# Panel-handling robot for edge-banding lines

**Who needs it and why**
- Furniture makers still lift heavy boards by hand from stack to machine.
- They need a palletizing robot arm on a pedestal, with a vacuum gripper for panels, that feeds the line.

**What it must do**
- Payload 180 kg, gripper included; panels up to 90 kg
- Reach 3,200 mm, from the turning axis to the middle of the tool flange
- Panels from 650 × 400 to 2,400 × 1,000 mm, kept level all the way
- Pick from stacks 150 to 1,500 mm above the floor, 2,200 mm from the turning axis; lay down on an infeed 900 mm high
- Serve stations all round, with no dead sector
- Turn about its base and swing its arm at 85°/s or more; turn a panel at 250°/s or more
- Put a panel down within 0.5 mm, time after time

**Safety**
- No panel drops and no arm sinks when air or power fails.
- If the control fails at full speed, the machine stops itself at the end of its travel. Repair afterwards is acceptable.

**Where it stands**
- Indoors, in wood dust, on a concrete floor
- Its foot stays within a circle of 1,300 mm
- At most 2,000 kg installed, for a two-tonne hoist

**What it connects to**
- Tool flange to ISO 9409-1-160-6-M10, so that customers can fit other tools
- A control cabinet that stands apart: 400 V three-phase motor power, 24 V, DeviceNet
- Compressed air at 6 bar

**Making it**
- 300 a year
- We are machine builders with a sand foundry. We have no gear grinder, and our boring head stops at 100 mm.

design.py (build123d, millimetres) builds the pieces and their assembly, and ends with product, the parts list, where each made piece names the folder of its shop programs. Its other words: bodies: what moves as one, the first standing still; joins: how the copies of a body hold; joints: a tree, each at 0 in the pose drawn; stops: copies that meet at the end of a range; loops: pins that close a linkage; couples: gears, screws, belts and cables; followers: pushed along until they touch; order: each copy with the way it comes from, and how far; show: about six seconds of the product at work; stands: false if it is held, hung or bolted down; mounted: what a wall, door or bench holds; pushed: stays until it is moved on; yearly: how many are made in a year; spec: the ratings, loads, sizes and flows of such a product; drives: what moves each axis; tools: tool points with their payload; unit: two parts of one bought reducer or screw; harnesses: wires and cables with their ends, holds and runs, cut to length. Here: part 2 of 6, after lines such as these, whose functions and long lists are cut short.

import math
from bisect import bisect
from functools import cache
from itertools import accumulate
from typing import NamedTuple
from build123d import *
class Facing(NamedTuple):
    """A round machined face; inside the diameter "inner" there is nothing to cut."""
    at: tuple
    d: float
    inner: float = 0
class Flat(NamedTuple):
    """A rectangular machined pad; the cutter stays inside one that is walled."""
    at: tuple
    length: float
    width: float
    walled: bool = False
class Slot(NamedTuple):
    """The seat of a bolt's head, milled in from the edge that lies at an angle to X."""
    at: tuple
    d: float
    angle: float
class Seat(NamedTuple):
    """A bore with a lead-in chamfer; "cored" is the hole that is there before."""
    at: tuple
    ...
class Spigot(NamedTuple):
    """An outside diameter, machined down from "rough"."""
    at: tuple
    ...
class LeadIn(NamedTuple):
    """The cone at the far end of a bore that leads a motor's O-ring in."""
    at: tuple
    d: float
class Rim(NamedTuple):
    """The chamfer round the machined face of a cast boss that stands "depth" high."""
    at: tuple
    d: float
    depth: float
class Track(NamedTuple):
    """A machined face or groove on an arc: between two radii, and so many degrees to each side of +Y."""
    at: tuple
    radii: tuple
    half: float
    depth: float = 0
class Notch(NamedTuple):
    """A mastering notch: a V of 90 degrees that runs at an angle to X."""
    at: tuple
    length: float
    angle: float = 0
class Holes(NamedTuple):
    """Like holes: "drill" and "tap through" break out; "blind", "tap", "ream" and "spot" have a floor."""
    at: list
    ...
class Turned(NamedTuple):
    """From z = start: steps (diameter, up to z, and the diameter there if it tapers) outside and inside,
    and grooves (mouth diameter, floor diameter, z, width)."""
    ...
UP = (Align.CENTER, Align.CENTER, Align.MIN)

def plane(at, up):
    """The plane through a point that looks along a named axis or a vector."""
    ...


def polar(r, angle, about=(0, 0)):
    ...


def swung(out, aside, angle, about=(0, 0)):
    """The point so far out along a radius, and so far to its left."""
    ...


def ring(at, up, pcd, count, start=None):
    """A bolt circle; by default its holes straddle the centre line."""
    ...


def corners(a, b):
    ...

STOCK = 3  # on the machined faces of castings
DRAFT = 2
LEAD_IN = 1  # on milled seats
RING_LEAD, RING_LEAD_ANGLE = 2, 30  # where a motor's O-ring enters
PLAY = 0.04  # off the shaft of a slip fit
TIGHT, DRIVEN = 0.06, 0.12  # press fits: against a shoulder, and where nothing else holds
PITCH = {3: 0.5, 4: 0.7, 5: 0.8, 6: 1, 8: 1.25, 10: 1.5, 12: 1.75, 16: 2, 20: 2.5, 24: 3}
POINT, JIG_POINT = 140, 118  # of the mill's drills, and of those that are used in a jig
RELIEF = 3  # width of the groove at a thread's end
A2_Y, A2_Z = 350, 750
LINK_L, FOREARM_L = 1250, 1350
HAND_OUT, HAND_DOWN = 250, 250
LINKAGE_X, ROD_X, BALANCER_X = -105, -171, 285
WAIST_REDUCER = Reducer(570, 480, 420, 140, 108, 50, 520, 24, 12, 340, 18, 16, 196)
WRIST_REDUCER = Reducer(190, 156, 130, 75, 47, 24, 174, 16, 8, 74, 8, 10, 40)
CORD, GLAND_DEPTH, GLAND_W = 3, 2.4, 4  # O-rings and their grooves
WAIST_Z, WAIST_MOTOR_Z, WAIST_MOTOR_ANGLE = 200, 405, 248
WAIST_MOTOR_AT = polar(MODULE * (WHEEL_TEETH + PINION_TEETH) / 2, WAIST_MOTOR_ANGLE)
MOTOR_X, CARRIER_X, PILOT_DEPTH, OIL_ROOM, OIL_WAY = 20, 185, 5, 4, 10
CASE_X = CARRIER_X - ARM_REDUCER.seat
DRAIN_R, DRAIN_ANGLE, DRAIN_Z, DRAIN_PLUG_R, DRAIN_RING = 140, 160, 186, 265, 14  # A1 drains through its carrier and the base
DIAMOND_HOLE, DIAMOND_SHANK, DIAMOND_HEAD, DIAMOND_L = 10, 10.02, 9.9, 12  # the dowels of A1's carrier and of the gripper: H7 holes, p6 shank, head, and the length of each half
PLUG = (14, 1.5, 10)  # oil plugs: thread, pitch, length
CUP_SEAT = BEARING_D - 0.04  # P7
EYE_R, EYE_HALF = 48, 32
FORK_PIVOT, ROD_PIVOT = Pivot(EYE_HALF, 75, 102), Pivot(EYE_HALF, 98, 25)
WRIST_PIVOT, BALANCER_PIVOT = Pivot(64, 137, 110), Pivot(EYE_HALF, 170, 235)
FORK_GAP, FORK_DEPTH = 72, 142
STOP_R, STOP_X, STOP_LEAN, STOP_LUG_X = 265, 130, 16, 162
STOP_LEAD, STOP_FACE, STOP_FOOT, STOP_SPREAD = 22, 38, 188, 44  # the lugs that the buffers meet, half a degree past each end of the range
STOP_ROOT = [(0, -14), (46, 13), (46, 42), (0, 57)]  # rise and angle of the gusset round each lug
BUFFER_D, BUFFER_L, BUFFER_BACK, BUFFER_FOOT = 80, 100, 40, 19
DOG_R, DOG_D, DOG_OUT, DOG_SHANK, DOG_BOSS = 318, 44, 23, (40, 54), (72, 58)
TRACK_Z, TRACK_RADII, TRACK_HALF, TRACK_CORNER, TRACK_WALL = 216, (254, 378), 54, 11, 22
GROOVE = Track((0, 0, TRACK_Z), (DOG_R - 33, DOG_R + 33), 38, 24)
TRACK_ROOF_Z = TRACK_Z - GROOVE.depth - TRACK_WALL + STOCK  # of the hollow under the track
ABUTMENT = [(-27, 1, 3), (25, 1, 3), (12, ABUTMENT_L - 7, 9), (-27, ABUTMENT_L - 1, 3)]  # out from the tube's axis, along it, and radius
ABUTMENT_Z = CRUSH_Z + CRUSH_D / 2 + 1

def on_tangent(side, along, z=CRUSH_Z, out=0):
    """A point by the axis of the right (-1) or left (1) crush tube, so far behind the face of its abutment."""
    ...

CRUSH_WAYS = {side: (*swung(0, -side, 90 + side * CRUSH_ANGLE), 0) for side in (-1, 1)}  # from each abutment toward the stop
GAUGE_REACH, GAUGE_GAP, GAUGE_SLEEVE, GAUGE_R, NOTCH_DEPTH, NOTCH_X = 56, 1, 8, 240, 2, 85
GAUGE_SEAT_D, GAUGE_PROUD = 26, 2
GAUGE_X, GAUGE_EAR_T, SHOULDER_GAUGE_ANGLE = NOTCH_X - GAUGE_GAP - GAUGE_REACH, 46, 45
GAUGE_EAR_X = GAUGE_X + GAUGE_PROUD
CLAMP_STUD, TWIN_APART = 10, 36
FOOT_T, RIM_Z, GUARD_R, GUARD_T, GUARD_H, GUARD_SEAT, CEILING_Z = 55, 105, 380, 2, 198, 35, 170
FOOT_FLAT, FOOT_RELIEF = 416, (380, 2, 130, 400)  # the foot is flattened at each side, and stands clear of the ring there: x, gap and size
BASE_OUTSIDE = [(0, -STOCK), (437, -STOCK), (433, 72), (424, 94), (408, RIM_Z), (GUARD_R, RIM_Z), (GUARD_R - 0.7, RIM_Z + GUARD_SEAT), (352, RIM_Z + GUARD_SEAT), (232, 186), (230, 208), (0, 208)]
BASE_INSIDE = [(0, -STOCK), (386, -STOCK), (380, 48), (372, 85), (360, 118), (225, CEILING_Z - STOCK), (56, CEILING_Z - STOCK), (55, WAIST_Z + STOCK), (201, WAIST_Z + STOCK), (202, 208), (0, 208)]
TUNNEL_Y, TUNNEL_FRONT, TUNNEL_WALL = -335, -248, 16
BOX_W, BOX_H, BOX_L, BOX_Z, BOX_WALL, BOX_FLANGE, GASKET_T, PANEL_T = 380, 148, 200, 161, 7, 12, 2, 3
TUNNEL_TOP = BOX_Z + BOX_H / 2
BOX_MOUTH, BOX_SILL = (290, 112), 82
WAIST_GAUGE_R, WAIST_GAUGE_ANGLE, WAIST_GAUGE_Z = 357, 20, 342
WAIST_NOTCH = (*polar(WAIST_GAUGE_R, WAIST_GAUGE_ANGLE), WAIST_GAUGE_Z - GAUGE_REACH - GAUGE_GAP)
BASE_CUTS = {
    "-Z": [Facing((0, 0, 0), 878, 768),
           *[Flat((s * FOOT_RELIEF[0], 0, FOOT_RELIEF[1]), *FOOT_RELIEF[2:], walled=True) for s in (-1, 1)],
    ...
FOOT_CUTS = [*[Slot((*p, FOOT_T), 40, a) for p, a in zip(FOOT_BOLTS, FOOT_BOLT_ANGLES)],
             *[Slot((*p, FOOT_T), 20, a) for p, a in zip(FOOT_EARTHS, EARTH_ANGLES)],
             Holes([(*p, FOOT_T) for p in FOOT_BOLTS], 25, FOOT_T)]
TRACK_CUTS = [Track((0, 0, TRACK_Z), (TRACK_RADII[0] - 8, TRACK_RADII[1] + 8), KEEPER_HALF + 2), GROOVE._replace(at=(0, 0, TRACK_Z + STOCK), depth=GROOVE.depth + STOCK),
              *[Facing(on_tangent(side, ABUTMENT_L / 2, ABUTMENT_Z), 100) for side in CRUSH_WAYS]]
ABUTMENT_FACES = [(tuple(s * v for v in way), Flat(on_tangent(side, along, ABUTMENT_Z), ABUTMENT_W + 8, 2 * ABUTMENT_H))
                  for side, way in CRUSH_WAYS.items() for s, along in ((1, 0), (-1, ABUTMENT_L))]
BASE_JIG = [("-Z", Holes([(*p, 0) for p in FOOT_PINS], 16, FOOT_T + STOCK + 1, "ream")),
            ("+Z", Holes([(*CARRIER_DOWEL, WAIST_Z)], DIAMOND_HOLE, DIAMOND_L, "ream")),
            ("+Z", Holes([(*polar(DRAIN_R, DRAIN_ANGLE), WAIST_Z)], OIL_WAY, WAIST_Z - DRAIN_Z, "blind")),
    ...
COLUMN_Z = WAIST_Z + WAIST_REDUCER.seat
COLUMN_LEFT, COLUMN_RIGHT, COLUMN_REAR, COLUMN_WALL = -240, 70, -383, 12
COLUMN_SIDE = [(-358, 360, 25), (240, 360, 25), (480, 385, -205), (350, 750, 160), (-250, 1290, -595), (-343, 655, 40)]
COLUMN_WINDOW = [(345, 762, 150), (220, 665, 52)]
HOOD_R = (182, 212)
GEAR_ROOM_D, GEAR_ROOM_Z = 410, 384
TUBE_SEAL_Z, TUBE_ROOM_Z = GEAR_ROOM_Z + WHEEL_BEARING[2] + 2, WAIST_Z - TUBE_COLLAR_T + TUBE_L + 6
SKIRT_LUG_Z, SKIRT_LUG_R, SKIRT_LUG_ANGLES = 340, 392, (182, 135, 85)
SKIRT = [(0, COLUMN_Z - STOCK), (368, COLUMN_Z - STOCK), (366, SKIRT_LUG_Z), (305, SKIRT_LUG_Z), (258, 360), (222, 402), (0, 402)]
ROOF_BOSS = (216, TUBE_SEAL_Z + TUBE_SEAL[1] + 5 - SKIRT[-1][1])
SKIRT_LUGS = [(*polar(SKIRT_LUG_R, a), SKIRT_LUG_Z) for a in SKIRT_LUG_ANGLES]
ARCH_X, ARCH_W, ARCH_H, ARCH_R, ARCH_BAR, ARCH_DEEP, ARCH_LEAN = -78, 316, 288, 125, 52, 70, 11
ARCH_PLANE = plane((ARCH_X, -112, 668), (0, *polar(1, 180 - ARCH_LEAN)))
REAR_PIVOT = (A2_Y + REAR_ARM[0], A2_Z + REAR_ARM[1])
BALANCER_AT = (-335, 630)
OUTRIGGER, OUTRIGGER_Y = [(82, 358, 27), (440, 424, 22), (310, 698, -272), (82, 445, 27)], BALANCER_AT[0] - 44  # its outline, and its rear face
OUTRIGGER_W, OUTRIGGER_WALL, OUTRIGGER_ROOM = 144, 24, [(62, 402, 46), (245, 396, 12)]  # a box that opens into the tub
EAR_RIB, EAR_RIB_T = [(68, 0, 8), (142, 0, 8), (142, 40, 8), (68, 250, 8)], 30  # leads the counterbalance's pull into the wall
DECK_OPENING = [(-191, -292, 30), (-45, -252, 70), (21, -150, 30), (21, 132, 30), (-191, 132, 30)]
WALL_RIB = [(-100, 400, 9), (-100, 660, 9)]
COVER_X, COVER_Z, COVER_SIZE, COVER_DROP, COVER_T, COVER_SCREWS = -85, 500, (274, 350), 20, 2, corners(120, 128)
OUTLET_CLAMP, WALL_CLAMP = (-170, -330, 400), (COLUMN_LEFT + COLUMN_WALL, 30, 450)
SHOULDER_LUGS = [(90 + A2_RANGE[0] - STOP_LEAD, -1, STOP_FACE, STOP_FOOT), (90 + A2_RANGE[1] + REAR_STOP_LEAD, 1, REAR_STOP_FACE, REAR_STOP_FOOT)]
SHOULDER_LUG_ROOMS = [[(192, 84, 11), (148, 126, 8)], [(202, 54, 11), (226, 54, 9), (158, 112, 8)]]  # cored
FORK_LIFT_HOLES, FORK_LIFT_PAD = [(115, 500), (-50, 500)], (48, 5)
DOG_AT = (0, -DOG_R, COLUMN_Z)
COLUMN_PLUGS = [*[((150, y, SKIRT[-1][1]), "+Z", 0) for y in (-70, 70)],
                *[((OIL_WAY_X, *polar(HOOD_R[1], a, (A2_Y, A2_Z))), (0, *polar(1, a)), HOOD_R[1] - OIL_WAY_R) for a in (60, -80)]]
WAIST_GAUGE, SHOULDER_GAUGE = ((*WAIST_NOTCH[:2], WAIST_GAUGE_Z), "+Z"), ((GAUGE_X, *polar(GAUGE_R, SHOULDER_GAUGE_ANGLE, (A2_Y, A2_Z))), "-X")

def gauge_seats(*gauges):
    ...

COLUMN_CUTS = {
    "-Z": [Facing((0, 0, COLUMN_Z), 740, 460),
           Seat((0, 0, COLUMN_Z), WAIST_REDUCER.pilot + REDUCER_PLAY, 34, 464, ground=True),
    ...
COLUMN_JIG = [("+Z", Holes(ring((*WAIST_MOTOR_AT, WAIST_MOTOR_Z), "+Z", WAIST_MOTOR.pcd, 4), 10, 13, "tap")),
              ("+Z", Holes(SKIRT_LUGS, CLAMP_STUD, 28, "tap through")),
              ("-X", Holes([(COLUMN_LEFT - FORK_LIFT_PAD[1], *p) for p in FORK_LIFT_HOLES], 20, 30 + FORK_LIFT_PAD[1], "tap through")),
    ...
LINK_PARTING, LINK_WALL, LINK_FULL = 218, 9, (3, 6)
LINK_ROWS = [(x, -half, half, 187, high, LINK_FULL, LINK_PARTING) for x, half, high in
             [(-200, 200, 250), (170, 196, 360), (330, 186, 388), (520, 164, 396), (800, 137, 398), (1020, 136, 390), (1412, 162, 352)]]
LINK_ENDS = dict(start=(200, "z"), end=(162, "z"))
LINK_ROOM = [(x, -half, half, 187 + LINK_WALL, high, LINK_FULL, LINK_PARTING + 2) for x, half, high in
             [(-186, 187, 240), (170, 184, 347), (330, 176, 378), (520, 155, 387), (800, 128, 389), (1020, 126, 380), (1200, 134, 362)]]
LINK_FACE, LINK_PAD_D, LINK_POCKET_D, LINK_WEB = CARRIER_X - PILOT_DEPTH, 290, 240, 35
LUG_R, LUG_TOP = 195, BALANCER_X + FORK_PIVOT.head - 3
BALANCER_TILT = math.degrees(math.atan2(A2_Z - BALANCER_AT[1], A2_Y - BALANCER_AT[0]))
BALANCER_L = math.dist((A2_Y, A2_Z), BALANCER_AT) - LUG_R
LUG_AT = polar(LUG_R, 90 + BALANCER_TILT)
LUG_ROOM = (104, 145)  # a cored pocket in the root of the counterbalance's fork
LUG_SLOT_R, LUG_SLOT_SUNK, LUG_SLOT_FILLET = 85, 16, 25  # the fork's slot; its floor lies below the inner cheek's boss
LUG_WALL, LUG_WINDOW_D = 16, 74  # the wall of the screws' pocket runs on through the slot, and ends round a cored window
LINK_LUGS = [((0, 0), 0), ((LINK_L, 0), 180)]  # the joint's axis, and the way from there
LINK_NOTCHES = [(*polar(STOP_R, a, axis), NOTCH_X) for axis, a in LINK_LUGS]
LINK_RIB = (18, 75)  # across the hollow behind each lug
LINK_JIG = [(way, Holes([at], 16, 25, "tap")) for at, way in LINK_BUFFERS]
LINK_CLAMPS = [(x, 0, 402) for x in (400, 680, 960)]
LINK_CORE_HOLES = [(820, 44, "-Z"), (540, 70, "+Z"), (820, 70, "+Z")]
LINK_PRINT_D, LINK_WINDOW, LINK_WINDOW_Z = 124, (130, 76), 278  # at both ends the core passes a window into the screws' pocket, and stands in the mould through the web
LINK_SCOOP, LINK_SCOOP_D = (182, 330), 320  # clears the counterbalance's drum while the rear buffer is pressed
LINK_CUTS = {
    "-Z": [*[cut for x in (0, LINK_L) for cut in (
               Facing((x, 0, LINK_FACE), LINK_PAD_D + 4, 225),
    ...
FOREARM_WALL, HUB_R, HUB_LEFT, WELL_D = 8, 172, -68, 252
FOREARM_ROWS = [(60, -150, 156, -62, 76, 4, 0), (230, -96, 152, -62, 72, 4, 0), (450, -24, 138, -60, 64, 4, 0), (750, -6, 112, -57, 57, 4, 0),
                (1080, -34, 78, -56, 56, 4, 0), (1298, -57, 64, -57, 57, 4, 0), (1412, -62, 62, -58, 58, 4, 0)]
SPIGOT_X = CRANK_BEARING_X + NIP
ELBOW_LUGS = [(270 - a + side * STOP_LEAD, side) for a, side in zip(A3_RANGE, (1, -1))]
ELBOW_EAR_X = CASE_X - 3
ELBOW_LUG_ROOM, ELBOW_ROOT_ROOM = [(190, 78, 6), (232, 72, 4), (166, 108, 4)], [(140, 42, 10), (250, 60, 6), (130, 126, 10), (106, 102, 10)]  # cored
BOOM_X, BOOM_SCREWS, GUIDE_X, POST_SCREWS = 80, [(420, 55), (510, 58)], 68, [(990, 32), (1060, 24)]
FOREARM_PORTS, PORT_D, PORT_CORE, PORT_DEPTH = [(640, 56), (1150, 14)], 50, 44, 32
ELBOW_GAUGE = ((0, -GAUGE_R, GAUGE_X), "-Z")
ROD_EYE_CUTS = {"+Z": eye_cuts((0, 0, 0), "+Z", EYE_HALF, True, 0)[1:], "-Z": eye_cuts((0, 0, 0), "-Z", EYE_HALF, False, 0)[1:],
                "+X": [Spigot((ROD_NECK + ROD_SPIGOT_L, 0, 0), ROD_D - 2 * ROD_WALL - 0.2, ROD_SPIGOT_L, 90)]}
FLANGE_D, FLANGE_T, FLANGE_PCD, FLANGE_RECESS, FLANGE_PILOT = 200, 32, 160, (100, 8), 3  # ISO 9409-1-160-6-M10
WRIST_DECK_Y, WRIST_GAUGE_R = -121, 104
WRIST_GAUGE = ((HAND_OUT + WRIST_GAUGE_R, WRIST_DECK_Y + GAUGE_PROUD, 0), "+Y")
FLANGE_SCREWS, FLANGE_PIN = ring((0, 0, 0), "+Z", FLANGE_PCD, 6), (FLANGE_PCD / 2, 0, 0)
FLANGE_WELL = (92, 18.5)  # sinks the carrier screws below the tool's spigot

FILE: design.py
FLANGE_CARRIER = ring((0, 0, FLANGE_WELL[1]), "+Z", WRIST_REDUCER.carrier_pcd, WRIST_REDUCER.carrier_n)
TOOL_FLANGE = Turned(0, [(FLANGE_D, FLANGE_T)], [FLANGE_RECESS, FLANGE_WELL, (44, FLANGE_T - FLANGE_PILOT), (WRIST_REDUCER.carrier_d + PLAY, FLANGE_T)])
GAUGE_RING_TOP, GAUGE_RING_D, GAUGE_RING_PIN_Z = HAND_DOWN + WRIST_GAUGE[0][1] - GAUGE_REACH - GAUGE_GAP, 218, 24
GAUGE_RING = Turned(FLANGE_T / 2, [(GAUGE_RING_D, GAUGE_RING_TOP)], [(FLANGE_D - DRIVEN, FLANGE_T), (FLANGE_D - 4, GAUGE_RING_TOP)])
GAUGE_RING_CUTS = {"+Z": [Notch((0, WRIST_GAUGE_R, GAUGE_RING_TOP), 20, 90)]}
GAUGE_RING_JIG = [("+X", Holes([(GAUGE_RING_D / 2, 0, GAUGE_RING_PIN_Z)], 6, 11, "ream"))]
FLANGE_JIG = [("-Z", Holes(FLANGE_SCREWS, 10, 20, "tap")), ("-Z", Holes([FLANGE_PIN], 10, 12, "ream")),
              ("-Z", Holes(FLANGE_CARRIER, 11, FLANGE_T - FLANGE_PILOT - FLANGE_WELL[1])), ("+X", Holes([(FLANGE_D / 2, 0, GAUGE_RING_PIN_Z)], 6, 12, "ream"))]

# Counterbalance: Z runs along the rod from the rear pivot
# Filled to 110 bar with the link arm upright, it reaches 157 bar (180 in a fast move) after its 222 mm stroke: 29 kN, or 5.5 kN m about A2.
DRUM_W, DRUM_H, DRUM_DOME, DRUM_CORNER, DRUM_WALL, DRUM_FROM, DRUM_TO = 240, 300, 190, 32, 6, -150, 408
DRUM_SCREWS, DRUM_LID_T, DRUM_FRONT_T, BLOCK_SCREWS = corners(88, 88), 15, 12, corners(30, 39)
PISTON_D, PISTON_L, PISTON_AT, PISTON_ROD_D, PISTON_PILOT, BARREL_D = 63, 36, 75, 40, (30, 14), 80
EYE_NECK, EYE_THREAD, EYE_THREAD_L = 76, (26, 1.5), 29
BARREL_FROM, BARREL_TO, BARREL_SPIGOT = 54, 372, 18
BLOCK_SIZE, BLOCK_CORNER, BLOCK_FROM, GLAND_FROM, GLAND_D, GLAND_NOSE_D = (100, 252), 12, 360, 385, 68, 58
ACCUMULATOR_D, ACCUMULATOR_L, ACCUMULATOR_Y, PORT_Y, OIL_Z = 84, 215, 96, 78, 379
DRUM_HOLE, PORT_HOLE, FITTING_HEXAGON = 56, 34, (19, 26)  # a socket enters round valve and gauge, and their hexagons stand 14 proud of the drum's front
ACCUMULATOR_THREAD, ACCUMULATOR_STUD = 18, 14
BAND_FROM, BAND_T = 150, 20  # a bulkhead between the drum's two lengths steadies the accumulators
TIE_ROD = (8, DRUM_TO + DRUM_FRONT_T - DRUM_FROM + DRUM_LID_T + 10)
TIE_ROD_WAY = 10  # ISO 273 coarse, since the ways are left as extruded
DRUM_FRONT_JIG = [("+Z", Holes([(*p, DRUM_FRONT_T) for p in DRUM_SCREWS], TIE_ROD[0], DRUM_FRONT_T, "tap through"))]
BAND_JIG = [("+Z", Holes([(*p, BAND_T) for p in DRUM_SCREWS], 8.5, BAND_T))]
DRUM_LID_JIG = [("+Z", Holes([(*p, DRUM_LID_T) for p in DRUM_SCREWS], 8.5, DRUM_LID_T))]
CYLINDER_EYE_CUTS = {"+Z": ROD_EYE_CUTS["+Z"], "-Z": ROD_EYE_CUTS["-Z"], "+X": [Holes([(EYE_NECK, 0, 0)], EYE_THREAD[0], EYE_THREAD_L + 3, "tap", EYE_THREAD[1])]}
BARREL = Turned(BARREL_FROM, [(BARREL_D, BARREL_TO)], [(PISTON_D, BARREL_TO - 5), (PISTON_D, BARREL_TO, PISTON_D + 2.5)])  # the taper leads the piston's seal in
CAP_END, CAP_VENT_X = (BARREL_FROM + BARREL_SPIGOT, 0, 0), 44
BARREL_CAP_CUTS = {**{up: [cut._replace(ground=cut.d == CUP_SEAT) for cut in ROD_EYE_CUTS[up]] for up in ("+Z", "-Z")},
                   "+X": [Spigot(CAP_END, PISTON_D - 0.2, BARREL_SPIGOT, 104), Holes([CAP_END], 8, CAP_END[0] - CAP_VENT_X + 3, "blind")]}
BARREL_CAP_JIG = [("+Y", Holes([(CAP_VENT_X, BARREL_D / 2 + 1, 0)], 6.5, BARREL_D + 2))]  # vents the room behind the piston
PISTON_TO, ROD_TO, GLAND_TO = PISTON_AT + PISTON_L, BALANCER_L - EYE_NECK, DRUM_TO + DRUM_FRONT_T
PILOT_FROM = PISTON_TO - PISTON_PILOT[1]
# Grooves to ISO 7425 for the piston seal and the buffer seal, ISO 5597 for the rod seal
PISTON_SEAL, GUIDE_BANDS = (PISTON_D, 52, PISTON_AT + 15, 4.2), [(PISTON_D, 60, PISTON_AT + z, 6.3) for z in (4, 25)]
BUFFER_SEAL, ROD_SEAL, ROD_WIPER = (PISTON_ROD_D, 51, GLAND_FROM + 10, 4.2), (PISTON_ROD_D, 48, GLAND_FROM + 18, 6.3), (PISTON_ROD_D, 48, GLAND_FROM + 29, 4)
GLAND_RING, BACK_UP_T = (GLAND_D, GLAND_D - 2 * GLAND_DEPTH, GLAND_FROM + 4, 5.4), 1.4
PILOT_RING = (PISTON_PILOT[0], PISTON_PILOT[0] - 2 * GLAND_DEPTH, PILOT_FROM + 5, GLAND_W)
PISTON = Turned(PISTON_AT, [(PISTON_D - 0.5, PISTON_TO)], [(EYE_THREAD[0], PILOT_FROM - 1), (PISTON_PILOT[0], PISTON_TO)], [PISTON_SEAL, *GUIDE_BANDS])
PISTON_JIG = [("-Z", Holes([(0, y, PISTON_AT) for y in (-21, 21)], 6, 6, "blind"))]
PISTON_ROD = Turned(PISTON_AT, [(EYE_THREAD[0], PILOT_FROM), (PISTON_PILOT[0] - PLAY, PISTON_TO), (PISTON_ROD_D - 0.06, ROD_TO), (EYE_THREAD[0], ROD_TO + EYE_THREAD_L)],
                    grooves=[PILOT_RING, *[(EYE_THREAD[0], EYE_THREAD[0] - 2.2, z, RELIEF) for z in (PILOT_FROM - RELIEF, ROD_TO)]])
GLAND = Turned(GLAND_FROM, [(GLAND_D - PLAY, DRUM_TO - 3), (GLAND_D + 4, DRUM_TO), (GLAND_NOSE_D, GLAND_TO)], [(PISTON_ROD_D + 0.08, GLAND_TO)],
               [GLAND_RING, BUFFER_SEAL, ROD_SEAL, ROD_WIPER])  # it goes in from the front, and the drum's front clamps its collar
ACCUMULATORS, PORTS = [(0, s * ACCUMULATOR_Y, BLOCK_FROM) for s in (-1, 1)], [(0, s * PORT_Y, DRUM_TO) for s in (-1, 1)]
BLOCK_PLUGS = [((0, s * BLOCK_SIZE[1] / 2, OIL_Z), up) for s, up in ((-1, "-Y"), (1, "+Y"))]
BLOCK_CUTS = {"-Z": [Seat((0, 0, BLOCK_FROM), BARREL_D + 0.2, BARREL_TO - BLOCK_FROM), Holes(ACCUMULATORS, ACCUMULATOR_THREAD, ACCUMULATOR_STUD + 1, "tap", PLUG[1])],
              "+Z": [Seat((0, 0, DRUM_TO), GLAND_D + 8, 3), Seat((0, 0, DRUM_TO - 3), GLAND_D, DRUM_TO - BARREL_TO - 2, ground=True),
                     Holes(PORTS, PLUG[0], 13, "tap", PLUG[1]), Holes(PORTS, 5, DRUM_TO - OIL_Z, "blind"), Holes([(*p, DRUM_TO) for p in BLOCK_SCREWS], 10, 26, "tap")]}
BLOCK_JIG = [(up, hole) for at, up in BLOCK_PLUGS for hole in (Holes([at], PLUG[0], PLUG[2] + 3, "tap", PLUG[1]), Holes([at], OIL_WAY, (BLOCK_SIZE[1] - GLAND_D) / 2 + 1))]

# Hose boom and hose post, in the forearm's frame
BOOM_T, BOOM_KNEE, BOOM_SLOPE, BOOM_L, BOOM_WEB, BOOM_SHELF = 10, (500, 345), 19, 580, 60, 80
BOOM_WING = (365, 435, 320)
BOOM_PLANE = Plane((*BOOM_KNEE, BOOM_X), (*polar(1, 180 - BOOM_SLOPE), 0), (0, 0, -1))
BOOM_CLAMPS = {"tool in": (555, 48, "+Y"), "tool front": (300, 48, "+Y"), "motors in": (505, 48, "-Y"), "motors front": (130, 48, "-Y"), "trunk": (400, 285, "-Y")}  # along, across, side
COUPLER_AT, COUPLER_SIZE, COUPLER_PORT_Y = (428, 48), (40, 52, 46), 11  # where the tool's hose set plugs in
BOOM_JIG = [("+Y", Holes([(a, 0, -b) for a, b, *_ in (*BOOM_CLAMPS.values(), COUPLER_AT)], CLAMP_STUD, BOOM_T, "tap through"))]
POST_CLAMPS, POST_CLAMP_TURN = [(1035, 215), (985, 165)], -28
POST_JIG = [("+Z", Holes([(*p, BOOM_T) for p in POST_CLAMPS], CLAMP_STUD, BOOM_T, "tap through"))]

# Gripper, from the face of the tool flange
ADAPTER, ADAPTER_T = (620, 800), 12
BEAM_H, BEAM_W, BEAM_T, BEAM_HOLE_X, BEAM_SCREWS_Y = 120, 55, 8, 278, (-360, -200, 200, 360)
RAIL_L, RAIL_W, RAIL_H, RAIL_Y = 1500, 40, 80, (-270, -90, 90, 270)
SLOT_W, SLOT_LIP, SLOT_ROOM, SLOT_DEPTH, SLOT_ROUND = 8.2, 4.3, 18, 12.5, 1  # slot 8 of the 40 series
RAIL_TOP = -ADAPTER_T - BEAM_H
HOLDER, HOLDER_BACK, HOLDER_OUT = (50, 95, 30), 20, 50
CUP_ROWS = [[(x, y) for x in range(-720, 721, 240 if abs(y) > 200 else 480)] for y in RAIL_Y]
CUPS = [p for row in CUP_ROWS for p in row]
PLUNGER_L, PLUNGER_TEE, TEE_HALF, VACUUM_HOSE, CUP_D, CUP_H = 106, 45, 25, 8, 80, 28
# A flow valve shuts each cup that is half covered or peels off, down to 5 l/min. An ejector draws 35 l/min at -0.6 bar, so a row holds with six of its seven cups leaking
# A feeler valve stays shut until a panel pushes its pin, so that the check valves hold a row with open cups when air or power fails
FLOW_VALVE_L, FEELER_VALVE_L, FEELER_D = 24, 20, 3
VALVE_AT, VALVE_SIZE, NODE_AT, NODE_SIZE = (520, -180), (170, 140, 140), (-540, 180), (60, 120, 170)
TOOL_CLAMP_ANGLES = (40, 26)
TOOL_CLAMP_HOLES = [polar(-r, a) for r, a in zip((320, 300), TOOL_CLAMP_ANGLES)]
BEAM_BOLTS = [(s * BEAM_HOLE_X, y) for s in (-1, 1) for y in BEAM_SCREWS_Y]
# The ring is pressed into the adapter plate from below, and its upper end slips into the flange
CENTRING_RING = Turned(-ADAPTER_T, [(FLANGE_RECESS[0] + DRIVEN, -1), (FLANGE_RECESS[0] - PLAY, FLANGE_RECESS[1] - 1)], [(FLANGE_RECESS[0] - 8, FLANGE_RECESS[1] - 1)])
ADAPTER_JIG = [("-Z", Holes(FLANGE_SCREWS, 11, ADAPTER_T)), ("-Z", Holes([FLANGE_PIN], DIAMOND_HOLE, ADAPTER_T + 1, "ream")),
               ("-Z", Seat((0, 0, 0), FLANGE_RECESS[0], ADAPTER_T + 0.5, FLANGE_RECESS[0] - 2 * STOCK)), ("-Z", Holes([(*p, 0) for p in BEAM_BOLTS], 9, ADAPTER_T)),
               ("-Z", Holes([(*p, 0) for p in TOOL_CLAMP_HOLES], CLAMP_STUD, ADAPTER_T, "tap through"))]
BEAM_JIG = [("+Y", Holes([(x, BEAM_H / 2, ADAPTER[0] / 2 - BEAM_HOLE_X) for x in BEAM_SCREWS_Y], 9, BEAM_T)),
            ("-Y", Holes([(x, -BEAM_H / 2, ADAPTER[0] / 2 - BEAM_HOLE_X) for x in RAIL_Y], 9, BEAM_T)),
            ("-Z", Holes([(x, -20, 0) for x in (-40, 40)], 25, BEAM_T))]
HOLDER_JIG = [("+Z", Holes([(0, 0, 0)], 9, HOLDER[2])), ("+Z", Holes([(0, HOLDER_OUT, 0)], 20, HOLDER[2], "tap through", 1.5))]


# ---------------------------------------------------------------- shapes that many pieces share

def section(x, y0, y1, z0, z1, n, mid, slope):
    """The outline across X at x: y0 to y1 wide at height mid, z0 to z1 high. n: 2 an ellipse, 6 nearly square. Both halves lean in by the draft."""
    y, half, edges = (y0 + y1) / 2, (y1 - y0) / 2, []
    for high, power in zip((z1 - mid, z0 - mid), n):
        lean = min(slope * abs(high), 0.6 * half)
        turns = [k * math.pi / 400 for k in range(401)]
        rise = [abs(math.sin(t)) ** (2 / power) if 0 < k < 400 else 0 for k, t in enumerate(turns)]
        fine = [Vector(x, y + (half - lean * r) * math.copysign(abs(math.cos(t)) ** (2 / power), math.cos(t)), mid + high * r) for t, r in zip(turns, rise)]
        run = [0, *accumulate((b - a).length for a, b in zip(fine, fine[1:]))]
        spots = [(bisect(run, s := run[-1] * k / 12) - 1, s) for k in range(1, 12)]
        points = [fine[0], *(fine[i] + (fine[i + 1] - fine[i]) * ((s - run[i]) / (run[i + 1] - run[i])) for i, s in spots), fine[-1]]
        ways = [Vector(0, -lean, way * high).normalized() * (run[-1] / 12) for way in (1, -1)]
        edges.append(Edge.make_spline(points, ways, parameters=list(range(13)), scale=False))
    return Wire(edges)


def rounded(row, depth, how):
    """Rows that close an end over depth: a "dome", a barrel about "z", or "flat" with an edge of that radius."""
    x, y0, y1, z0, z1, n, mid = row
    y, out = (y0 + y1) / 2, []
    for f in (0.12, 0.2, 0.3, 0.4, 0.5, 0.6, 0.7, 0.8, 0.87, 0.93, 0.97, 0.99, 1):
        fy, fz = {"dome": (f, f), "z": (f, 1 - (1 - f) ** 4 * 1.3), "flat": (1, 1)}[how]
        edge = abs(depth) * (1 - f) * (how == "flat")
        out.append((x + depth * (1 - math.sqrt(1 - f * f)), y + (y0 - y) * fy + edge, y + (y1 - y) * fy - edge, mid + (z0 - mid) * fz + edge, mid + (z1 - mid) * fz - edge, n, mid))
    return out


def even(rows):
    """Rows at even steps, on curves that pass through the given ones and never overshoot them."""
    flat = [(*r[:5], *(r[5] if isinstance(r[5], tuple) else (r[5], r[5])), r[6]) for r in rows]
    steps = [math.hypot(b[0] - a[0], max(abs(v - u) for u, v in zip(a[1:5], b[1:5]))) for a, b in zip(flat, flat[1:])]
    rates = [[(v - u) / h for u, v in zip(a, b)] for a, b, h in zip(flat, flat[1:], steps)]
    slopes = [rates[0], *([2 * p * q / (p + q) if p * q > 0 else 0 for p, q in zip(a, b)] for a, b in zip(rates, rates[1:])), rates[-1]]
    out, count = [], min(max(round(sum(steps) / 15), 20), 40)
    for i in range(count):
        s, k = i * sum(steps) / (count - 1), 0
        while k < len(steps) - 1 and s > steps[k]:
            s, k = s - steps[k], k + 1
        t, h = s / steps[k], steps[k]
        r = [(1 + 2 * t) * (1 - t) ** 2 * a + t * (1 - t) ** 2 * h * p + t * t * (3 - 2 * t) * b + t * t * (t - 1) * h * q for a, b, p, q in zip(flat[k], flat[k + 1], slopes[k], slopes[k + 1])]
        out.append((*r[:5], (r[5], r[6]), r[7]))
    return out


def lofted(rows, start=None, end=None):
    """A smooth drafted solid along X through rows (x, y0, y1, z0, z1, n, mid); start and end (depth, kind) round its ends."""
    if start:
        rows = rounded(rows[0], *start) + rows[1:]
    if end:
        rows = rows[:-1] + rounded(rows[-1], -end[0], end[1])[::-1]
    rows = even(rows)
    near = [(rows[max(k - 1, 0)], rows[min(k + 1, len(rows) - 1)]) for k in range(len(rows))]
    steep = [min(math.hypot(1, max(abs(b[1] - a[1]), abs(b[2] - a[2])) / (b[0] - a[0])), 4) for a, b in near]
    return Solid.make_loft([section(*r, math.tan(math.radians(DRAFT)) * s) for r, s in zip(rows, steep)])


def belt(circles, grow=0):
    """The outline of tangents and arcs that runs anticlockwise round circles (x, y, r); a negative r is a hollow."""
    circles = [(x, y, r + grow) for x, y, r in circles]
    pairs = list(zip(circles, circles[1:] + circles[:1]))
    leaves = [math.degrees(math.atan2(b[1] - a[1], b[0] - a[0]) - math.asin((b[2] - a[2]) / math.dist(a[:2], b[:2]))) - 90 for a, b in pairs]
    with BuildSketch() as outline:
        with BuildLine():
            for k, (a, b) in enumerate(pairs):
                turn = (leaves[k] - leaves[k - 1]) % 360 - 360 * (a[2] < 0)
                ThreePointArc(*[polar(a[2], leaves[k - 1] + turn * f, a) for f in (0, 0.5, 1)])
                Line(polar(a[2], leaves[k], a), polar(b[2], leaves[k], b))
        make_face()
    return outline.sketch


def arc_band(radii, half, corner):
    """The band between two radii, so many degrees to each side of +Y, with round corners."""
    with BuildSketch() as outline:
        Circle(radii[1])
        Circle(radii[0], mode=Mode.SUBTRACT)
        Polygon((0, 0), polar(2 * radii[1], 90 - half), polar(2 * radii[1], 90 + half), align=None, mode=Mode.INTERSECT)
        fillet(outline.vertices(), corner)
    return outline.sketch


def turned(points, radius=0):
    """A solid of revolution about Z from its (r, z) outline, with its corners rounded if a radius is given."""
    with BuildPart() as part:
        with BuildSketch(Plane.XZ) as outline:
            Polygon(*points, align=None)
            if radius:
                fillet([v for v in outline.vertices() if v.X > 0 and points[0][1] < v.Y < points[-1][1]], radius)
        revolve(axis=Axis.Z)
    return part.part


def slab(outline, on, thickness, size, ease=fillet):
    """An outline on a plane, extruded, with the edges of both faces rounded or chamfered."""
    with BuildPart() as part:
        extrude(on * outline, thickness, dir=on.z_dir)
        ease([e for f in part.faces().filter_by(on) for e in f.edges()], size)
    return part.part


def boss(at, up, d, height, mode=Mode.ADD, draft=DRAFT):
    """A round drafted boss on the part that is being built."""
    with Locations(plane(at, up)):
        if draft:
            Cone(d / 2, d / 2 - height * math.tan(math.radians(draft)), height, align=UP, mode=mode)
        else:
            Cylinder(d / 2, height, align=UP, mode=mode)


def pad(at, up, size, radius, height, mode=Mode.ADD, draft=0):
    """A pad with round corners on the part that is being built."""
    with BuildSketch(plane(at, up)) as outline:
        RectangleRounded(*size, radius)
    extrude(outline.sketch, height, taper=draft, mode=mode)


def post(circles, level, foot, top):
    """A drafted post on the part that is being built, from z = foot to z = top; its outline is that of the circles at z = level."""
    outline = belt(circles, abs(level - foot) * math.tan(math.radians(DRAFT)))
    extrude(Plane.XY.offset(foot) * outline, abs(top - foot), dir=(0, 0, top - foot), taper=DRAFT)


def gauge_boss(at, up):
    """The raised seat of a mastering cartridge, with its stock, on the part that is being built."""
    boss(tuple(plane(at, up).offset(-GAUGE_PROUD - 1).origin), up, GAUGE_SEAT_D, GAUGE_PROUD + STOCK + 1, draft=10)


def stop_lug(angle, side, offset=STOP_FACE, foot=STOP_FOOT):
    """The circles round a lug that a buffer meets: its flat face, and a buttress behind it."""
    face = offset + 12
    points = [(math.sqrt(foot ** 2 - face ** 2), face), (STOP_R + 38, face), (STOP_R + 35, face + 6), polar(foot, STOP_SPREAD)]
    return [(*swung(out, side * aside, angle), 12) for out, aside in points][::side]


def lug_root(angle, side, r):
    """The circles round the gusset that blends such a lug into its hub."""
    return [(*polar(r + rise, angle + side * a), 10) for rise, a in STOP_ROOT][::side]


def lug_room(circles, angle, side):
    return belt([(*swung(out, side * aside, angle), r) for out, aside, r in circles][::side])


def drill_size(holes):
    """Diameter and full-diameter depth of the drill that comes first."""
    pitch = holes.fine or PITCH.get(holes.d, 0)
    core = round(holes.d - pitch, 1)
    return {"tap": (core, holes.depth + 2 * pitch), "tap through": (core, holes.depth), "ream": (holes.d - 0.3, holes.depth + 0.5)}.get(holes.kind, holes[1:3])


def cut_outline(cut, point):
    """The (r, z) outline of what a machined feature takes away, from its mouth."""
    r = cut.d / 2
    if isinstance(cut, Facing):
        return [(cut.inner / 2, 0), (r, 0), (r, STOCK + 1), (cut.inner / 2, STOCK + 1)]
    if isinstance(cut, Seat):
        return [(0, -cut.depth), (r, -cut.depth), (r, -LEAD_IN), (r + LEAD_IN + 0.2, 0.2), (0, 0.2)]
    if isinstance(cut, LeadIn):
        flare = math.tan(math.radians(RING_LEAD_ANGLE))
        return [(0, -0.2), (r + (RING_LEAD + 0.2) * flare, -0.2), (r - flare, RING_LEAD + 1), (0, RING_LEAD + 1)]
    if isinstance(cut, Rim):
        return [(r + 0.5, -LEAD_IN - 0.5), (r + 0.5, 0.2), (r - LEAD_IN - 0.2, 0.2)]
    if isinstance(cut, Spigot):
        return [(r, -cut.depth), (cut.rough / 2 + 1, -cut.depth), (cut.rough / 2 + 1, 0.2), (r - LEAD_IN - 0.2, 0.2), (r, -LEAD_IN)]
    if cut.kind in ("drill", "tap through", "spot"):
        floor = -cut.depth - (cut.kind != "spot")
        return [(0, floor), (r, floor), (r, 2), (0, 2)]
    d, depth = drill_size(cut)
    step = [(d / 2, -cut.depth), (r, -cut.depth)] if d < cut.d else []
    return [(0, -depth - d / 2 / math.tan(math.radians(point / 2))), (d / 2, -depth), *step, (r, 2), (0, 2)]


def machine(cuts, jig=()):
    """Takes the listed faces, seats and holes off the part that is being built, side by side."""
    tools = []
    for up, cut in [*((up, cut) for up in cuts for cut in cuts[up]), *jig]:
        if isinstance(cut, Flat):
            tool = Solid.make_box(cut.length, cut.width, STOCK + 1, Plane((-cut.length / 2, -cut.width / 2, 0)))
        elif isinstance(cut, Slot):
            tool = Solid.extrude(belt([(0, 0, cut.d / 2), (*polar(cut.d, cut.angle), cut.d / 2)]).face(), (0, 0, STOCK + 1))
        elif isinstance(cut, Track):
            tool = Solid.extrude(Pos(Z=-cut.depth) * arc_band(cut.radii, cut.half, TRACK_CORNER).face(), (0, 0, cut.depth + STOCK + 1))
        elif isinstance(cut, Notch):
            tool = Rot(Z=cut.angle) * Pos(-cut.length / 2, 0, -NOTCH_DEPTH) * Rot(X=45) * Solid.make_box(cut.length, 2 * NOTCH_DEPTH, 2 * NOTCH_DEPTH)
        else:
            tool = turned(cut_outline(cut, JIG_POINT if (up, cut) in jig else POINT)).solid()
        tools += [plane(at, up) * tool for at in (cut.at if isinstance(cut, Holes) else [cut.at])]
    if tools:
        add(tools, mode=Mode.SUBTRACT)


def washer(bore, d, length, start=0):
    return turned([(bore / 2, start), (d / 2, start), (d / 2, start + length), (bore / 2, start + length)])


# ---------------------------------------------------------------- castings

@cache
def track_room():
    """The hollow under the track of the trailing stop."""
    with BuildPart() as part:
        outline = arc_band((TRACK_RADII[0] + TRACK_WALL, TRACK_RADII[1] - TRACK_WALL), TRACK_HALF - 4, 15)
        extrude(Plane.XY.offset(RIM_Z) * outline, TRACK_ROOF_Z - RIM_Z, dir=(0, 0, 1), taper=DRAFT)
        fillet(part.edges().group_by(Axis.Z)[-1], 6)
    return part.part


@cache
def base_shape():
    """The hollow base before its tunnel is cut open: foot ring, bolt pockets, cone, cable tunnel and the track of the trailing stop."""
    with BuildPart() as room:
        add(turned(BASE_INSIDE))
        pad((0, TUNNEL_Y + TUNNEL_WALL - 45, BOX_SILL - TUNNEL_WALL), "+Z", (600, 100), 12, 120, Mode.SUBTRACT, -DRAFT)
    with BuildPart() as part:
        add(turned(BASE_OUTSIDE))
        for k in range(4):
            with BuildSketch(Plane.XY.offset(FOOT_T + STOCK).rotated((0, 0, 45 + 90 * k))):
                Polygon((386, -100), (450, -135), (450, 135), (386, 100), (370, 100), (370, -100), align=None)
                Circle(GUARD_R + 7, mode=Mode.SUBTRACT)
            extrude(amount=RIM_Z - FOOT_T, taper=-DRAFT, mode=Mode.SUBTRACT)
        for side in (-1, 1):
            pad((side * (FOOT_FLAT + 20), 0, -STOCK), "+Z", (40, 400), 2, RIM_Z + 2 * STOCK, Mode.SUBTRACT, -DRAFT)
        pad((0, -300, BOX_SILL), "+Z", (BOX_W + 8, 2 * (300 + TUNNEL_FRONT) + 8), 12, TUNNEL_TOP - BOX_SILL, draft=DRAFT)
        # Track and abutments of the trailing stop, the post with the mastering notch and the boss of the oil drain
        root = RIM_Z + 25
        extrude(Plane.XY.offset(root) * arc_band(TRACK_RADII, TRACK_HALF, 15), TRACK_Z + STOCK - root, dir=(0, 0, 1), taper=DRAFT)
        rough = arc_band((GROOVE.radii[0] + STOCK, GROOVE.radii[1] - STOCK), GROOVE.half - 0.6, TRACK_CORNER - STOCK)
        extrude(Plane.XY.offset(TRACK_Z + STOCK) * rough, GROOVE.depth, dir=(0, 0, -1), taper=DRAFT, mode=Mode.SUBTRACT)
        for side in CRUSH_WAYS:
            post([(*on_tangent(side, along, out=out)[:2], r) for out, along, r in ABUTMENT][::side], ABUTMENT_Z, TRACK_Z, ABUTMENT_Z + STOCK)
        post([(*swung(WAIST_GAUGE_R - 2, aside, WAIST_GAUGE_ANGLE), 13) for aside in (-5, 5)], WAIST_NOTCH[2], root, WAIST_NOTCH[2] + STOCK)
        post([(*swung(out, aside, DRAIN_ANGLE), 5) for out, aside in ((220, -11), (DRAIN_PLUG_R - 5, -11), (DRAIN_PLUG_R - 5, 11), (220, 11))], DRAIN_Z, CEILING_Z - 5, WAIST_Z)
        add([room.part, track_room()], mode=Mode.SUBTRACT)
    return part.part


@cache
def base_casting():
    with BuildPart() as part:
        add(base_shape())
        pad((0, TUNNEL_Y - 60, BOX_SILL), "+Z", (BOX_W + 14, 120), 2, 200, Mode.SUBTRACT)
        pad((0, TUNNEL_FRONT - TUNNEL_WALL, BOX_Z), "-Y", BOX_MOUTH, 15, 150, Mode.SUBTRACT)
    return part.part


def make_base():
    with BuildPart() as part:
        add(base_casting())
        machine({"+Z": TRACK_CUTS + FOOT_CUTS}, ABUTMENT_FACES)
        machine(BASE_CUTS, BASE_JIG)
    return part.part


def arch(bar):
    """The arch over the waist motor, seen from behind, standing on the column's walls."""
    with BuildSketch() as outline:
        Rectangle(ARCH_W, ARCH_H, align=(Align.CENTER, Align.MIN))
        fillet(outline.vertices().group_by(Axis.Y)[-1], ARCH_R)
        with Locations((0, -100)):
            RectangleRounded(ARCH_W - 2 * bar, ARCH_H + 100 - bar, ARCH_R - bar if bar > 30 else 99, align=(Align.CENTER, Align.MIN), mode=Mode.SUBTRACT)
        if bar > 30:
            fillet(outline.vertices().group_by(Axis.Y)[0], 22)
    return outline.sketch

@cache
def column_casting():
    width, wall = COLUMN_RIGHT - COLUMN_LEFT, COLUMN_WALL
    left, shoulder = Plane.YZ.offset(COLUMN_LEFT), plane((0, A2_Y, A2_Z), "+X")
    with BuildPart() as hood:
        add(turned([(0, COLUMN_LEFT + 2), (HOOD_R[0], COLUMN_LEFT + 2), (HOOD_R[1], COLUMN_RIGHT - 5), (HOOD_R[1], CASE_X + STOCK), (0, CASE_X + STOCK)]))
        fillet(hood.edges().filter_by(GeomType.CIRCLE).sort_by(Axis.Z)[0], 16)
        chamfer(hood.edges().filter_by(GeomType.CIRCLE).sort_by(Axis.Z)[-1], 12)
    with BuildSketch() as vault:
        add(arch(22))
        with Locations((LINKAGE_X - ARCH_X, 0)):
            Rectangle(ARCH_W, 600, align=(Align.MIN, Align.CENTER), mode=Mode.INTERSECT)
    with BuildPart() as part:
        # Tub, motor hood, and the vault and rib that carry the rear link's eye
        add(slab(belt(COLUMN_SIDE), left, width, 20))
        add(slab(belt(COLUMN_SIDE, -wall), left.offset(wall), width - 2 * wall, 8, chamfer), mode=Mode.SUBTRACT)
        extrude(Plane.XY.offset(650) * belt(DECK_OPENING), 300, dir=(0, 0, 1), mode=Mode.SUBTRACT)
        add(slab(belt(WALL_RIB), left.offset(-5), 10, 3, chamfer))
        extrude(plane((ARCH_X - 4, 250, 656), "-Y") * vault.sketch, 365, dir=(0, -1, 0))
        add(slab(belt([(REAR_PIVOT[0], 955, 36), (285, 945, 22), (110, 1560, -590)]), Plane.YZ.offset(LINKAGE_X - 20), 40, 12))
        add(shoulder * hood.part)
        add(shoulder * turned([(0, COLUMN_LEFT + wall + 3), (HOOD_R[0] - wall, COLUMN_LEFT + wall + 3), (HOOD_R[1] - wall - 3, MOTOR_X + 34), (158, MOTOR_X + 34),
                               (125, MOTOR_X - STOCK), (0, MOTOR_X - STOCK)]), mode=Mode.SUBTRACT)
        for at, way, _ in COLUMN_PLUGS[2:]:
            boss(tuple(Vector(at) - Vector(way) * 70), way, 28, 62, draft=0)  # round the oil ways
        pad((-110, 275, 690), (0, 1, 1), (190, 140), 40, -140, Mode.SUBTRACT)  # cable way from the tub into the hood
        extrude(left.offset(-10) * belt(COLUMN_WINDOW), 60, dir=(1, 0, 0), mode=Mode.SUBTRACT)
        add(slab(arch(ARCH_BAR), ARCH_PLANE, ARCH_DEEP, 18))
        add(slab(belt([(-200, 674, 22), (-100, 690, 22), (-122, 800, 30)]), left.offset(2), 40, 14))
        boss((LINKAGE_X - EYE_HALF, *REAR_PIVOT), "+X", 2 * EYE_R, 2 * EYE_HALF, draft=0)
        # Outrigger and ears for the counterbalance
        add(slab(belt(OUTRIGGER), plane((0, OUTRIGGER_Y + OUTRIGGER_W, 0), "-Y"), OUTRIGGER_W, 7, chamfer))
        add(slab(belt([(BALANCER_AT[0] - 34, 430, 14), (BALANCER_AT[0] - 62 + OUTRIGGER_W, 430, 14), (*BALANCER_AT, EYE_R)]), Plane.YZ.offset(415), 35, 4, chamfer))
        boss((445, *BALANCER_AT), "+X", 2 * EYE_R - 10, BALANCER_X + BALANCER_PIVOT.head + STOCK - 445, draft=0)
        boss((52, *BALANCER_AT), "+X", 2 * EYE_R - 10, 103, draft=0)
        add(slab(belt(EAR_RIB), plane((0, *BALANCER_AT), (0, *polar(1, 90 + BALANCER_TILT))).offset(-EAR_RIB_T / 2), EAR_RIB_T, 5))
        add(slab(belt([(BALANCER_AT[0] + 12, BALANCER_AT[1] - 4, 56), (BALANCER_AT[0] + 6, 480, 44), (-170, 652, 30)]), Plane.YZ.offset(COLUMN_RIGHT - 11), 21, 8, chamfer))
        # Stop lugs and the gauge's ear at the shoulder, and bosses for the fork-lift pockets
        for (angle, side, face, foot), room, start in zip(SHOULDER_LUGS, SHOULDER_LUG_ROOMS, (COLUMN_RIGHT - 28, COLUMN_RIGHT - 10)):
            add(slab(belt(stop_lug(angle, side, face, foot)), shoulder.offset(start), STOP_LUG_X - start, 4, chamfer))
            add(slab(belt(lug_root(angle, side, HOOD_R[1] - 20)), shoulder.offset(start + 2), NOTCH_X - start - 4, 2, chamfer))
            extrude(shoulder.offset(COLUMN_RIGHT + 4) * lug_room(room, angle, side), STOP_LUG_X - COLUMN_RIGHT, dir=(1, 0, 0), mode=Mode.SUBTRACT)
        add(slab(belt([(*polar(r, SHOULDER_GAUGE_ANGLE), 18) for r in (GAUGE_R, HOOD_R[1] - 2)]), shoulder.offset(GAUGE_EAR_X), GAUGE_EAR_T, 3, chamfer))
        gauge_boss(*SHOULDER_GAUGE)
        for at in FORK_LIFT_HOLES:
            boss((COLUMN_LEFT + 5, *at), "+X", 46, 25)
            boss((COLUMN_LEFT, *at), "-X", *FORK_LIFT_PAD, draft=30)
        boss(OUTLET_CLAMP, "-Z", 34, 58, draft=-DRAFT)
        # Skirt with the gear room under it
        add(turned(SKIRT, 10))
        extrude(Plane.XY.offset(SKIRT_LUG_Z - 8) * belt([(60, -340, 8), (175, -300, 8), (250, -250, 8), (60, -250, 8)]), 42, dir=(0, 0, 1))  # the outrigger's foot
        extrude(plane((0, OUTRIGGER_Y + OUTRIGGER_WALL, 0), "-Y") * belt(OUTRIGGER_ROOM), OUTRIGGER_W - 2 * OUTRIGGER_WALL, dir=(0, 1, 0), mode=Mode.SUBTRACT)
        extrude(Plane.XY.offset(COLUMN_Z - STOCK) * belt([(*polar(322, a), 22) for a in (-72, -52)]), 24, dir=(0, 0, 1), mode=Mode.SUBTRACT)
        for at, angle in zip([*SKIRT_LUGS, WAIST_GAUGE[0]], [*SKIRT_LUG_ANGLES, WAIST_GAUGE_ANGLE]):
            add(slab(belt([(*at[:2], 26), (*polar(-57, angle, at), 48)]), Plane.XY.offset(SKIRT_LUG_Z - 28), 28, 3, chamfer))
        gauge_boss(*WAIST_GAUGE)
        boss(DOG_AT, "+Z", *DOG_BOSS)
        boss((0, 0, SKIRT[-1][1]), "+Z", *ROOF_BOSS, draft=15)
        pad((COLUMN_RIGHT + 2, 0, SKIRT[-1][1]), "+Z", (20, 100), 8, TUBE_ROOM_Z + 10 - SKIRT[-1][1])
        pad((*WAIST_MOTOR_AT, 338), "+Z", (156, 156), 40, WAIST_MOTOR_Z + STOCK - 338)
        add(turned([(0, 300), (WAIST_REDUCER.pilot / 2 - 8, 300), (WAIST_REDUCER.pilot / 2 - 8, COLUMN_Z + 34), (GEAR_ROOM_D / 2, COLUMN_Z + 34),
                    (GEAR_ROOM_D / 2, GEAR_ROOM_Z), (91, GEAR_ROOM_Z), (91, TUBE_SEAL_Z - STOCK), (69, TUBE_SEAL_Z - STOCK), (69, TUBE_ROOM_Z), (0, TUBE_ROOM_Z)]), mode=Mode.SUBTRACT)
        boss((*WAIST_MOTOR_AT, COLUMN_Z + 33), "+Z", 120, 80, Mode.SUBTRACT, 0)
        add(shoulder * turned([(0, 0), (86, 0), (86, 58), (135, 58), (135, 110), (0, 110)]), mode=Mode.SUBTRACT)
        # Service opening behind the cover, and the hose's way out
        pad((COVER_X, COLUMN_REAR + 30, COVER_Z), "-Y", (220, 240), 30, 40, Mode.SUBTRACT)
        pad((COLUMN_LEFT + 22, -318, 432), "-X", (92, 110), 25, 40, Mode.SUBTRACT)
    return part.part


def make_column():
    with BuildPart() as part:
        add(column_casting())
        machine(COLUMN_CUTS, gauge_seats(WAIST_GAUGE, SHOULDER_GAUGE) + COLUMN_JIG)
    return part.part


def link_arm_scoop(wall=0):
    r, high = LINK_SCOOP_D / 2 + wall, 190
    flared = r + high * math.tan(math.radians(DRAFT))
    return Pos(*LINK_SCOOP, LINK_PARTING) * turned([(0, -high), (flared, -high), (r, 0), (flared, high), (0, high)])


@cache
def link_arm_shape():
    """The outside of the link arm, before its cores."""
    lug = Plane.XY.offset(LINK_PARTING) * belt([(*LUG_AT, EYE_R + 6), (175, 95, 70)])
    with BuildPart() as cheek:
        extrude(lug, LUG_TOP - LINK_PARTING, dir=(0, 0, 1), taper=DRAFT)
        fillet(cheek.edges().group_by(Axis.Z)[-1], 5)
        extrude(lug, 26, dir=(0, 0, -1), taper=10)
    with BuildPart() as part:
        add(lofted(LINK_ROWS, **LINK_ENDS))
        add(cheek.part)
        add(link_arm_scoop(), mode=Mode.SUBTRACT)
        boss((*LUG_AT, BALANCER_X + FORK_PIVOT.head - 7), "+Z", 86, 7 + STOCK)
        for x in (0, LINK_L):
            boss((x, 0, 210), "-Z", LINK_PAD_D, 210 - LINK_FACE + STOCK)
            boss((x, 0, CARRIER_X - STOCK), "-Z", 228, 10, Mode.SUBTRACT, -10)
            boss((x, 0, CARRIER_X + 10), "-Z", 134, 15, Mode.SUBTRACT, -10)
            boss((x, 0, CARRIER_X + LINK_WEB + STOCK), "+Z", LINK_POCKET_D, 190, Mode.SUBTRACT, -3)
        for axis, a in LINK_LUGS:
            post([(*swung(STOP_R + out, -s * (BUFFER_BACK + 8), a + s * STOP_LEAN, axis), 8) for out, s in corners(BUFFER_D / 2 - 2, 1)], STOP_X, 194, NOTCH_X - STOCK)
        for x, y, _ in LINK_NOTCHES:
            boss((x, y, 191), "-Z", 220, 18, draft=65)
        for x, y, z in LINK_CLAMPS:
            boss((x, y, z - 14), "+Z", 56, 14 + STOCK, draft=10)
    return part.part


@cache
def link_arm_room():
    """The hollow of the link arm with the holes that carry its core."""
    with BuildPart() as part:
        add(lofted(LINK_ROOM, (186, "z"), (18, "flat")))
        boss((*LUG_ROOM, 240), "+Z", 68, 98)
        for at, d in (((0, 0), LINK_POCKET_D + 22), ((LINK_L, 0), LINK_POCKET_D + 16), (LUG_AT, 188)):
            boss((*at, CARRIER_X), "+Z", d, 220, Mode.SUBTRACT, -3)
        for x, y, z in LINK_CLAMPS:
            boss((x, y, z), "-Z", 40, 28, Mode.SUBTRACT, 10)
        for x, y, _ in LINK_NOTCHES:
            pad((x, y, CARRIER_X), "+Z", (LINK_RIB[0], 420), 2, LINK_RIB[1], Mode.SUBTRACT)
        add(link_arm_scoop(LINK_WALL + 3), mode=Mode.SUBTRACT)
        for x, d, up in LINK_CORE_HOLES:
            boss((x, 0, 205 if up == "-Z" else 370), up, d, 60)
        for x, up in ((0, "+X"), (LINK_L, "-X")):
            pad((x, 0, LINK_WINDOW_Z), up, LINK_WINDOW, 28, LINK_POCKET_D / 2 + 30)
            boss((x, 0, LINK_WINDOW_Z), "-Z", LINK_PRINT_D, 150)
    return part.part


@cache
def link_arm_forked():
    with BuildPart() as slot:
        with Locations((*LUG_AT, BALANCER_X - FORK_GAP / 2)):
            add(turned([(0, 0), (40, 0), (50, -LUG_SLOT_SUNK), (LUG_SLOT_R, -LUG_SLOT_SUNK), (LUG_SLOT_R, FORK_GAP), (0, FORK_GAP)]))
        fillet(slot.edges().group_by(Axis.Z)[0].sort_by(SortBy.LENGTH)[-1], LUG_SLOT_FILLET)
        boss((0, 0, CARRIER_X + LINK_WEB), "+Z", LINK_POCKET_D + 2 * LUG_WALL, 190, Mode.SUBTRACT, -3)
    with BuildPart() as part:
        add(link_arm_shape())
        add(slot.part, mode=Mode.SUBTRACT)
        boss((0, 0, BALANCER_X), (*LUG_AT, 0), LUG_WINDOW_D, LUG_R - EYE_R, Mode.SUBTRACT, 0)
    return part.part


def make_link_arm():
    with BuildPart() as part:
        add(link_arm_forked())
        add(link_arm_room(), mode=Mode.SUBTRACT)
        machine(LINK_CUTS, LINK_JIG)
    return part.part


@cache
def forearm_shape():
    """The outside of the forearm."""
    with BuildPart() as part:
        add(turned([(0, SPIGOT_X - STOCK), (156, SPIGOT_X - STOCK), (158, HUB_LEFT), (HUB_R - 8, HUB_LEFT), (HUB_R - 2, HUB_LEFT + 4), (HUB_R, 0),
                    (HUB_R - 3, CASE_X + STOCK), (0, CASE_X + STOCK)]).rotate(Axis.Z, 180))
        add(lofted(FOREARM_ROWS, end=(62, "z")))
        for up in ("+Z", "-Z"):
            boss((FOREARM_L, 0, 0), up, 2 * EYE_R + 2, WRIST_PIVOT.half + STOCK)
        for angle, side in ELBOW_LUGS:
            post(stop_lug(angle, side, foot=STOP_FOOT + 4), STOP_X, 0, STOP_LUG_X)
            post(lug_root(angle, side, HUB_R - 16), STOP_X, 0, ELBOW_EAR_X)
            extrude(Plane.XY.offset(ELBOW_EAR_X - 2) * lug_room(ELBOW_LUG_ROOM, angle, side), STOP_LUG_X, dir=(0, 0, 1), taper=-DRAFT, mode=Mode.SUBTRACT)
        boss((*swung(STOP_R + 36, STOP_FACE + 15, ELBOW_LUGS[0][0]), 58), "+Z", 110, 28, draft=60)  # the front lug's tip runs out into the wall
        post([(0, -GAUGE_R, 20), (0, 30 - HUB_R, 34)], GAUGE_EAR_X, GAUGE_EAR_X, GAUGE_EAR_X + GAUGE_EAR_T)
        gauge_boss(*ELBOW_GAUGE)
        for x, points in ((BOOM_X, BOOM_SCREWS), (GUIDE_X, POST_SCREWS)):
            for at in points:
                boss((*at, 50), "+Z", 40, x + STOCK - 50)
        for at in FOREARM_PORTS:
            boss((*at, 40), "+Z", PORT_D + 22, GUIDE_X - 40)
    return part.part
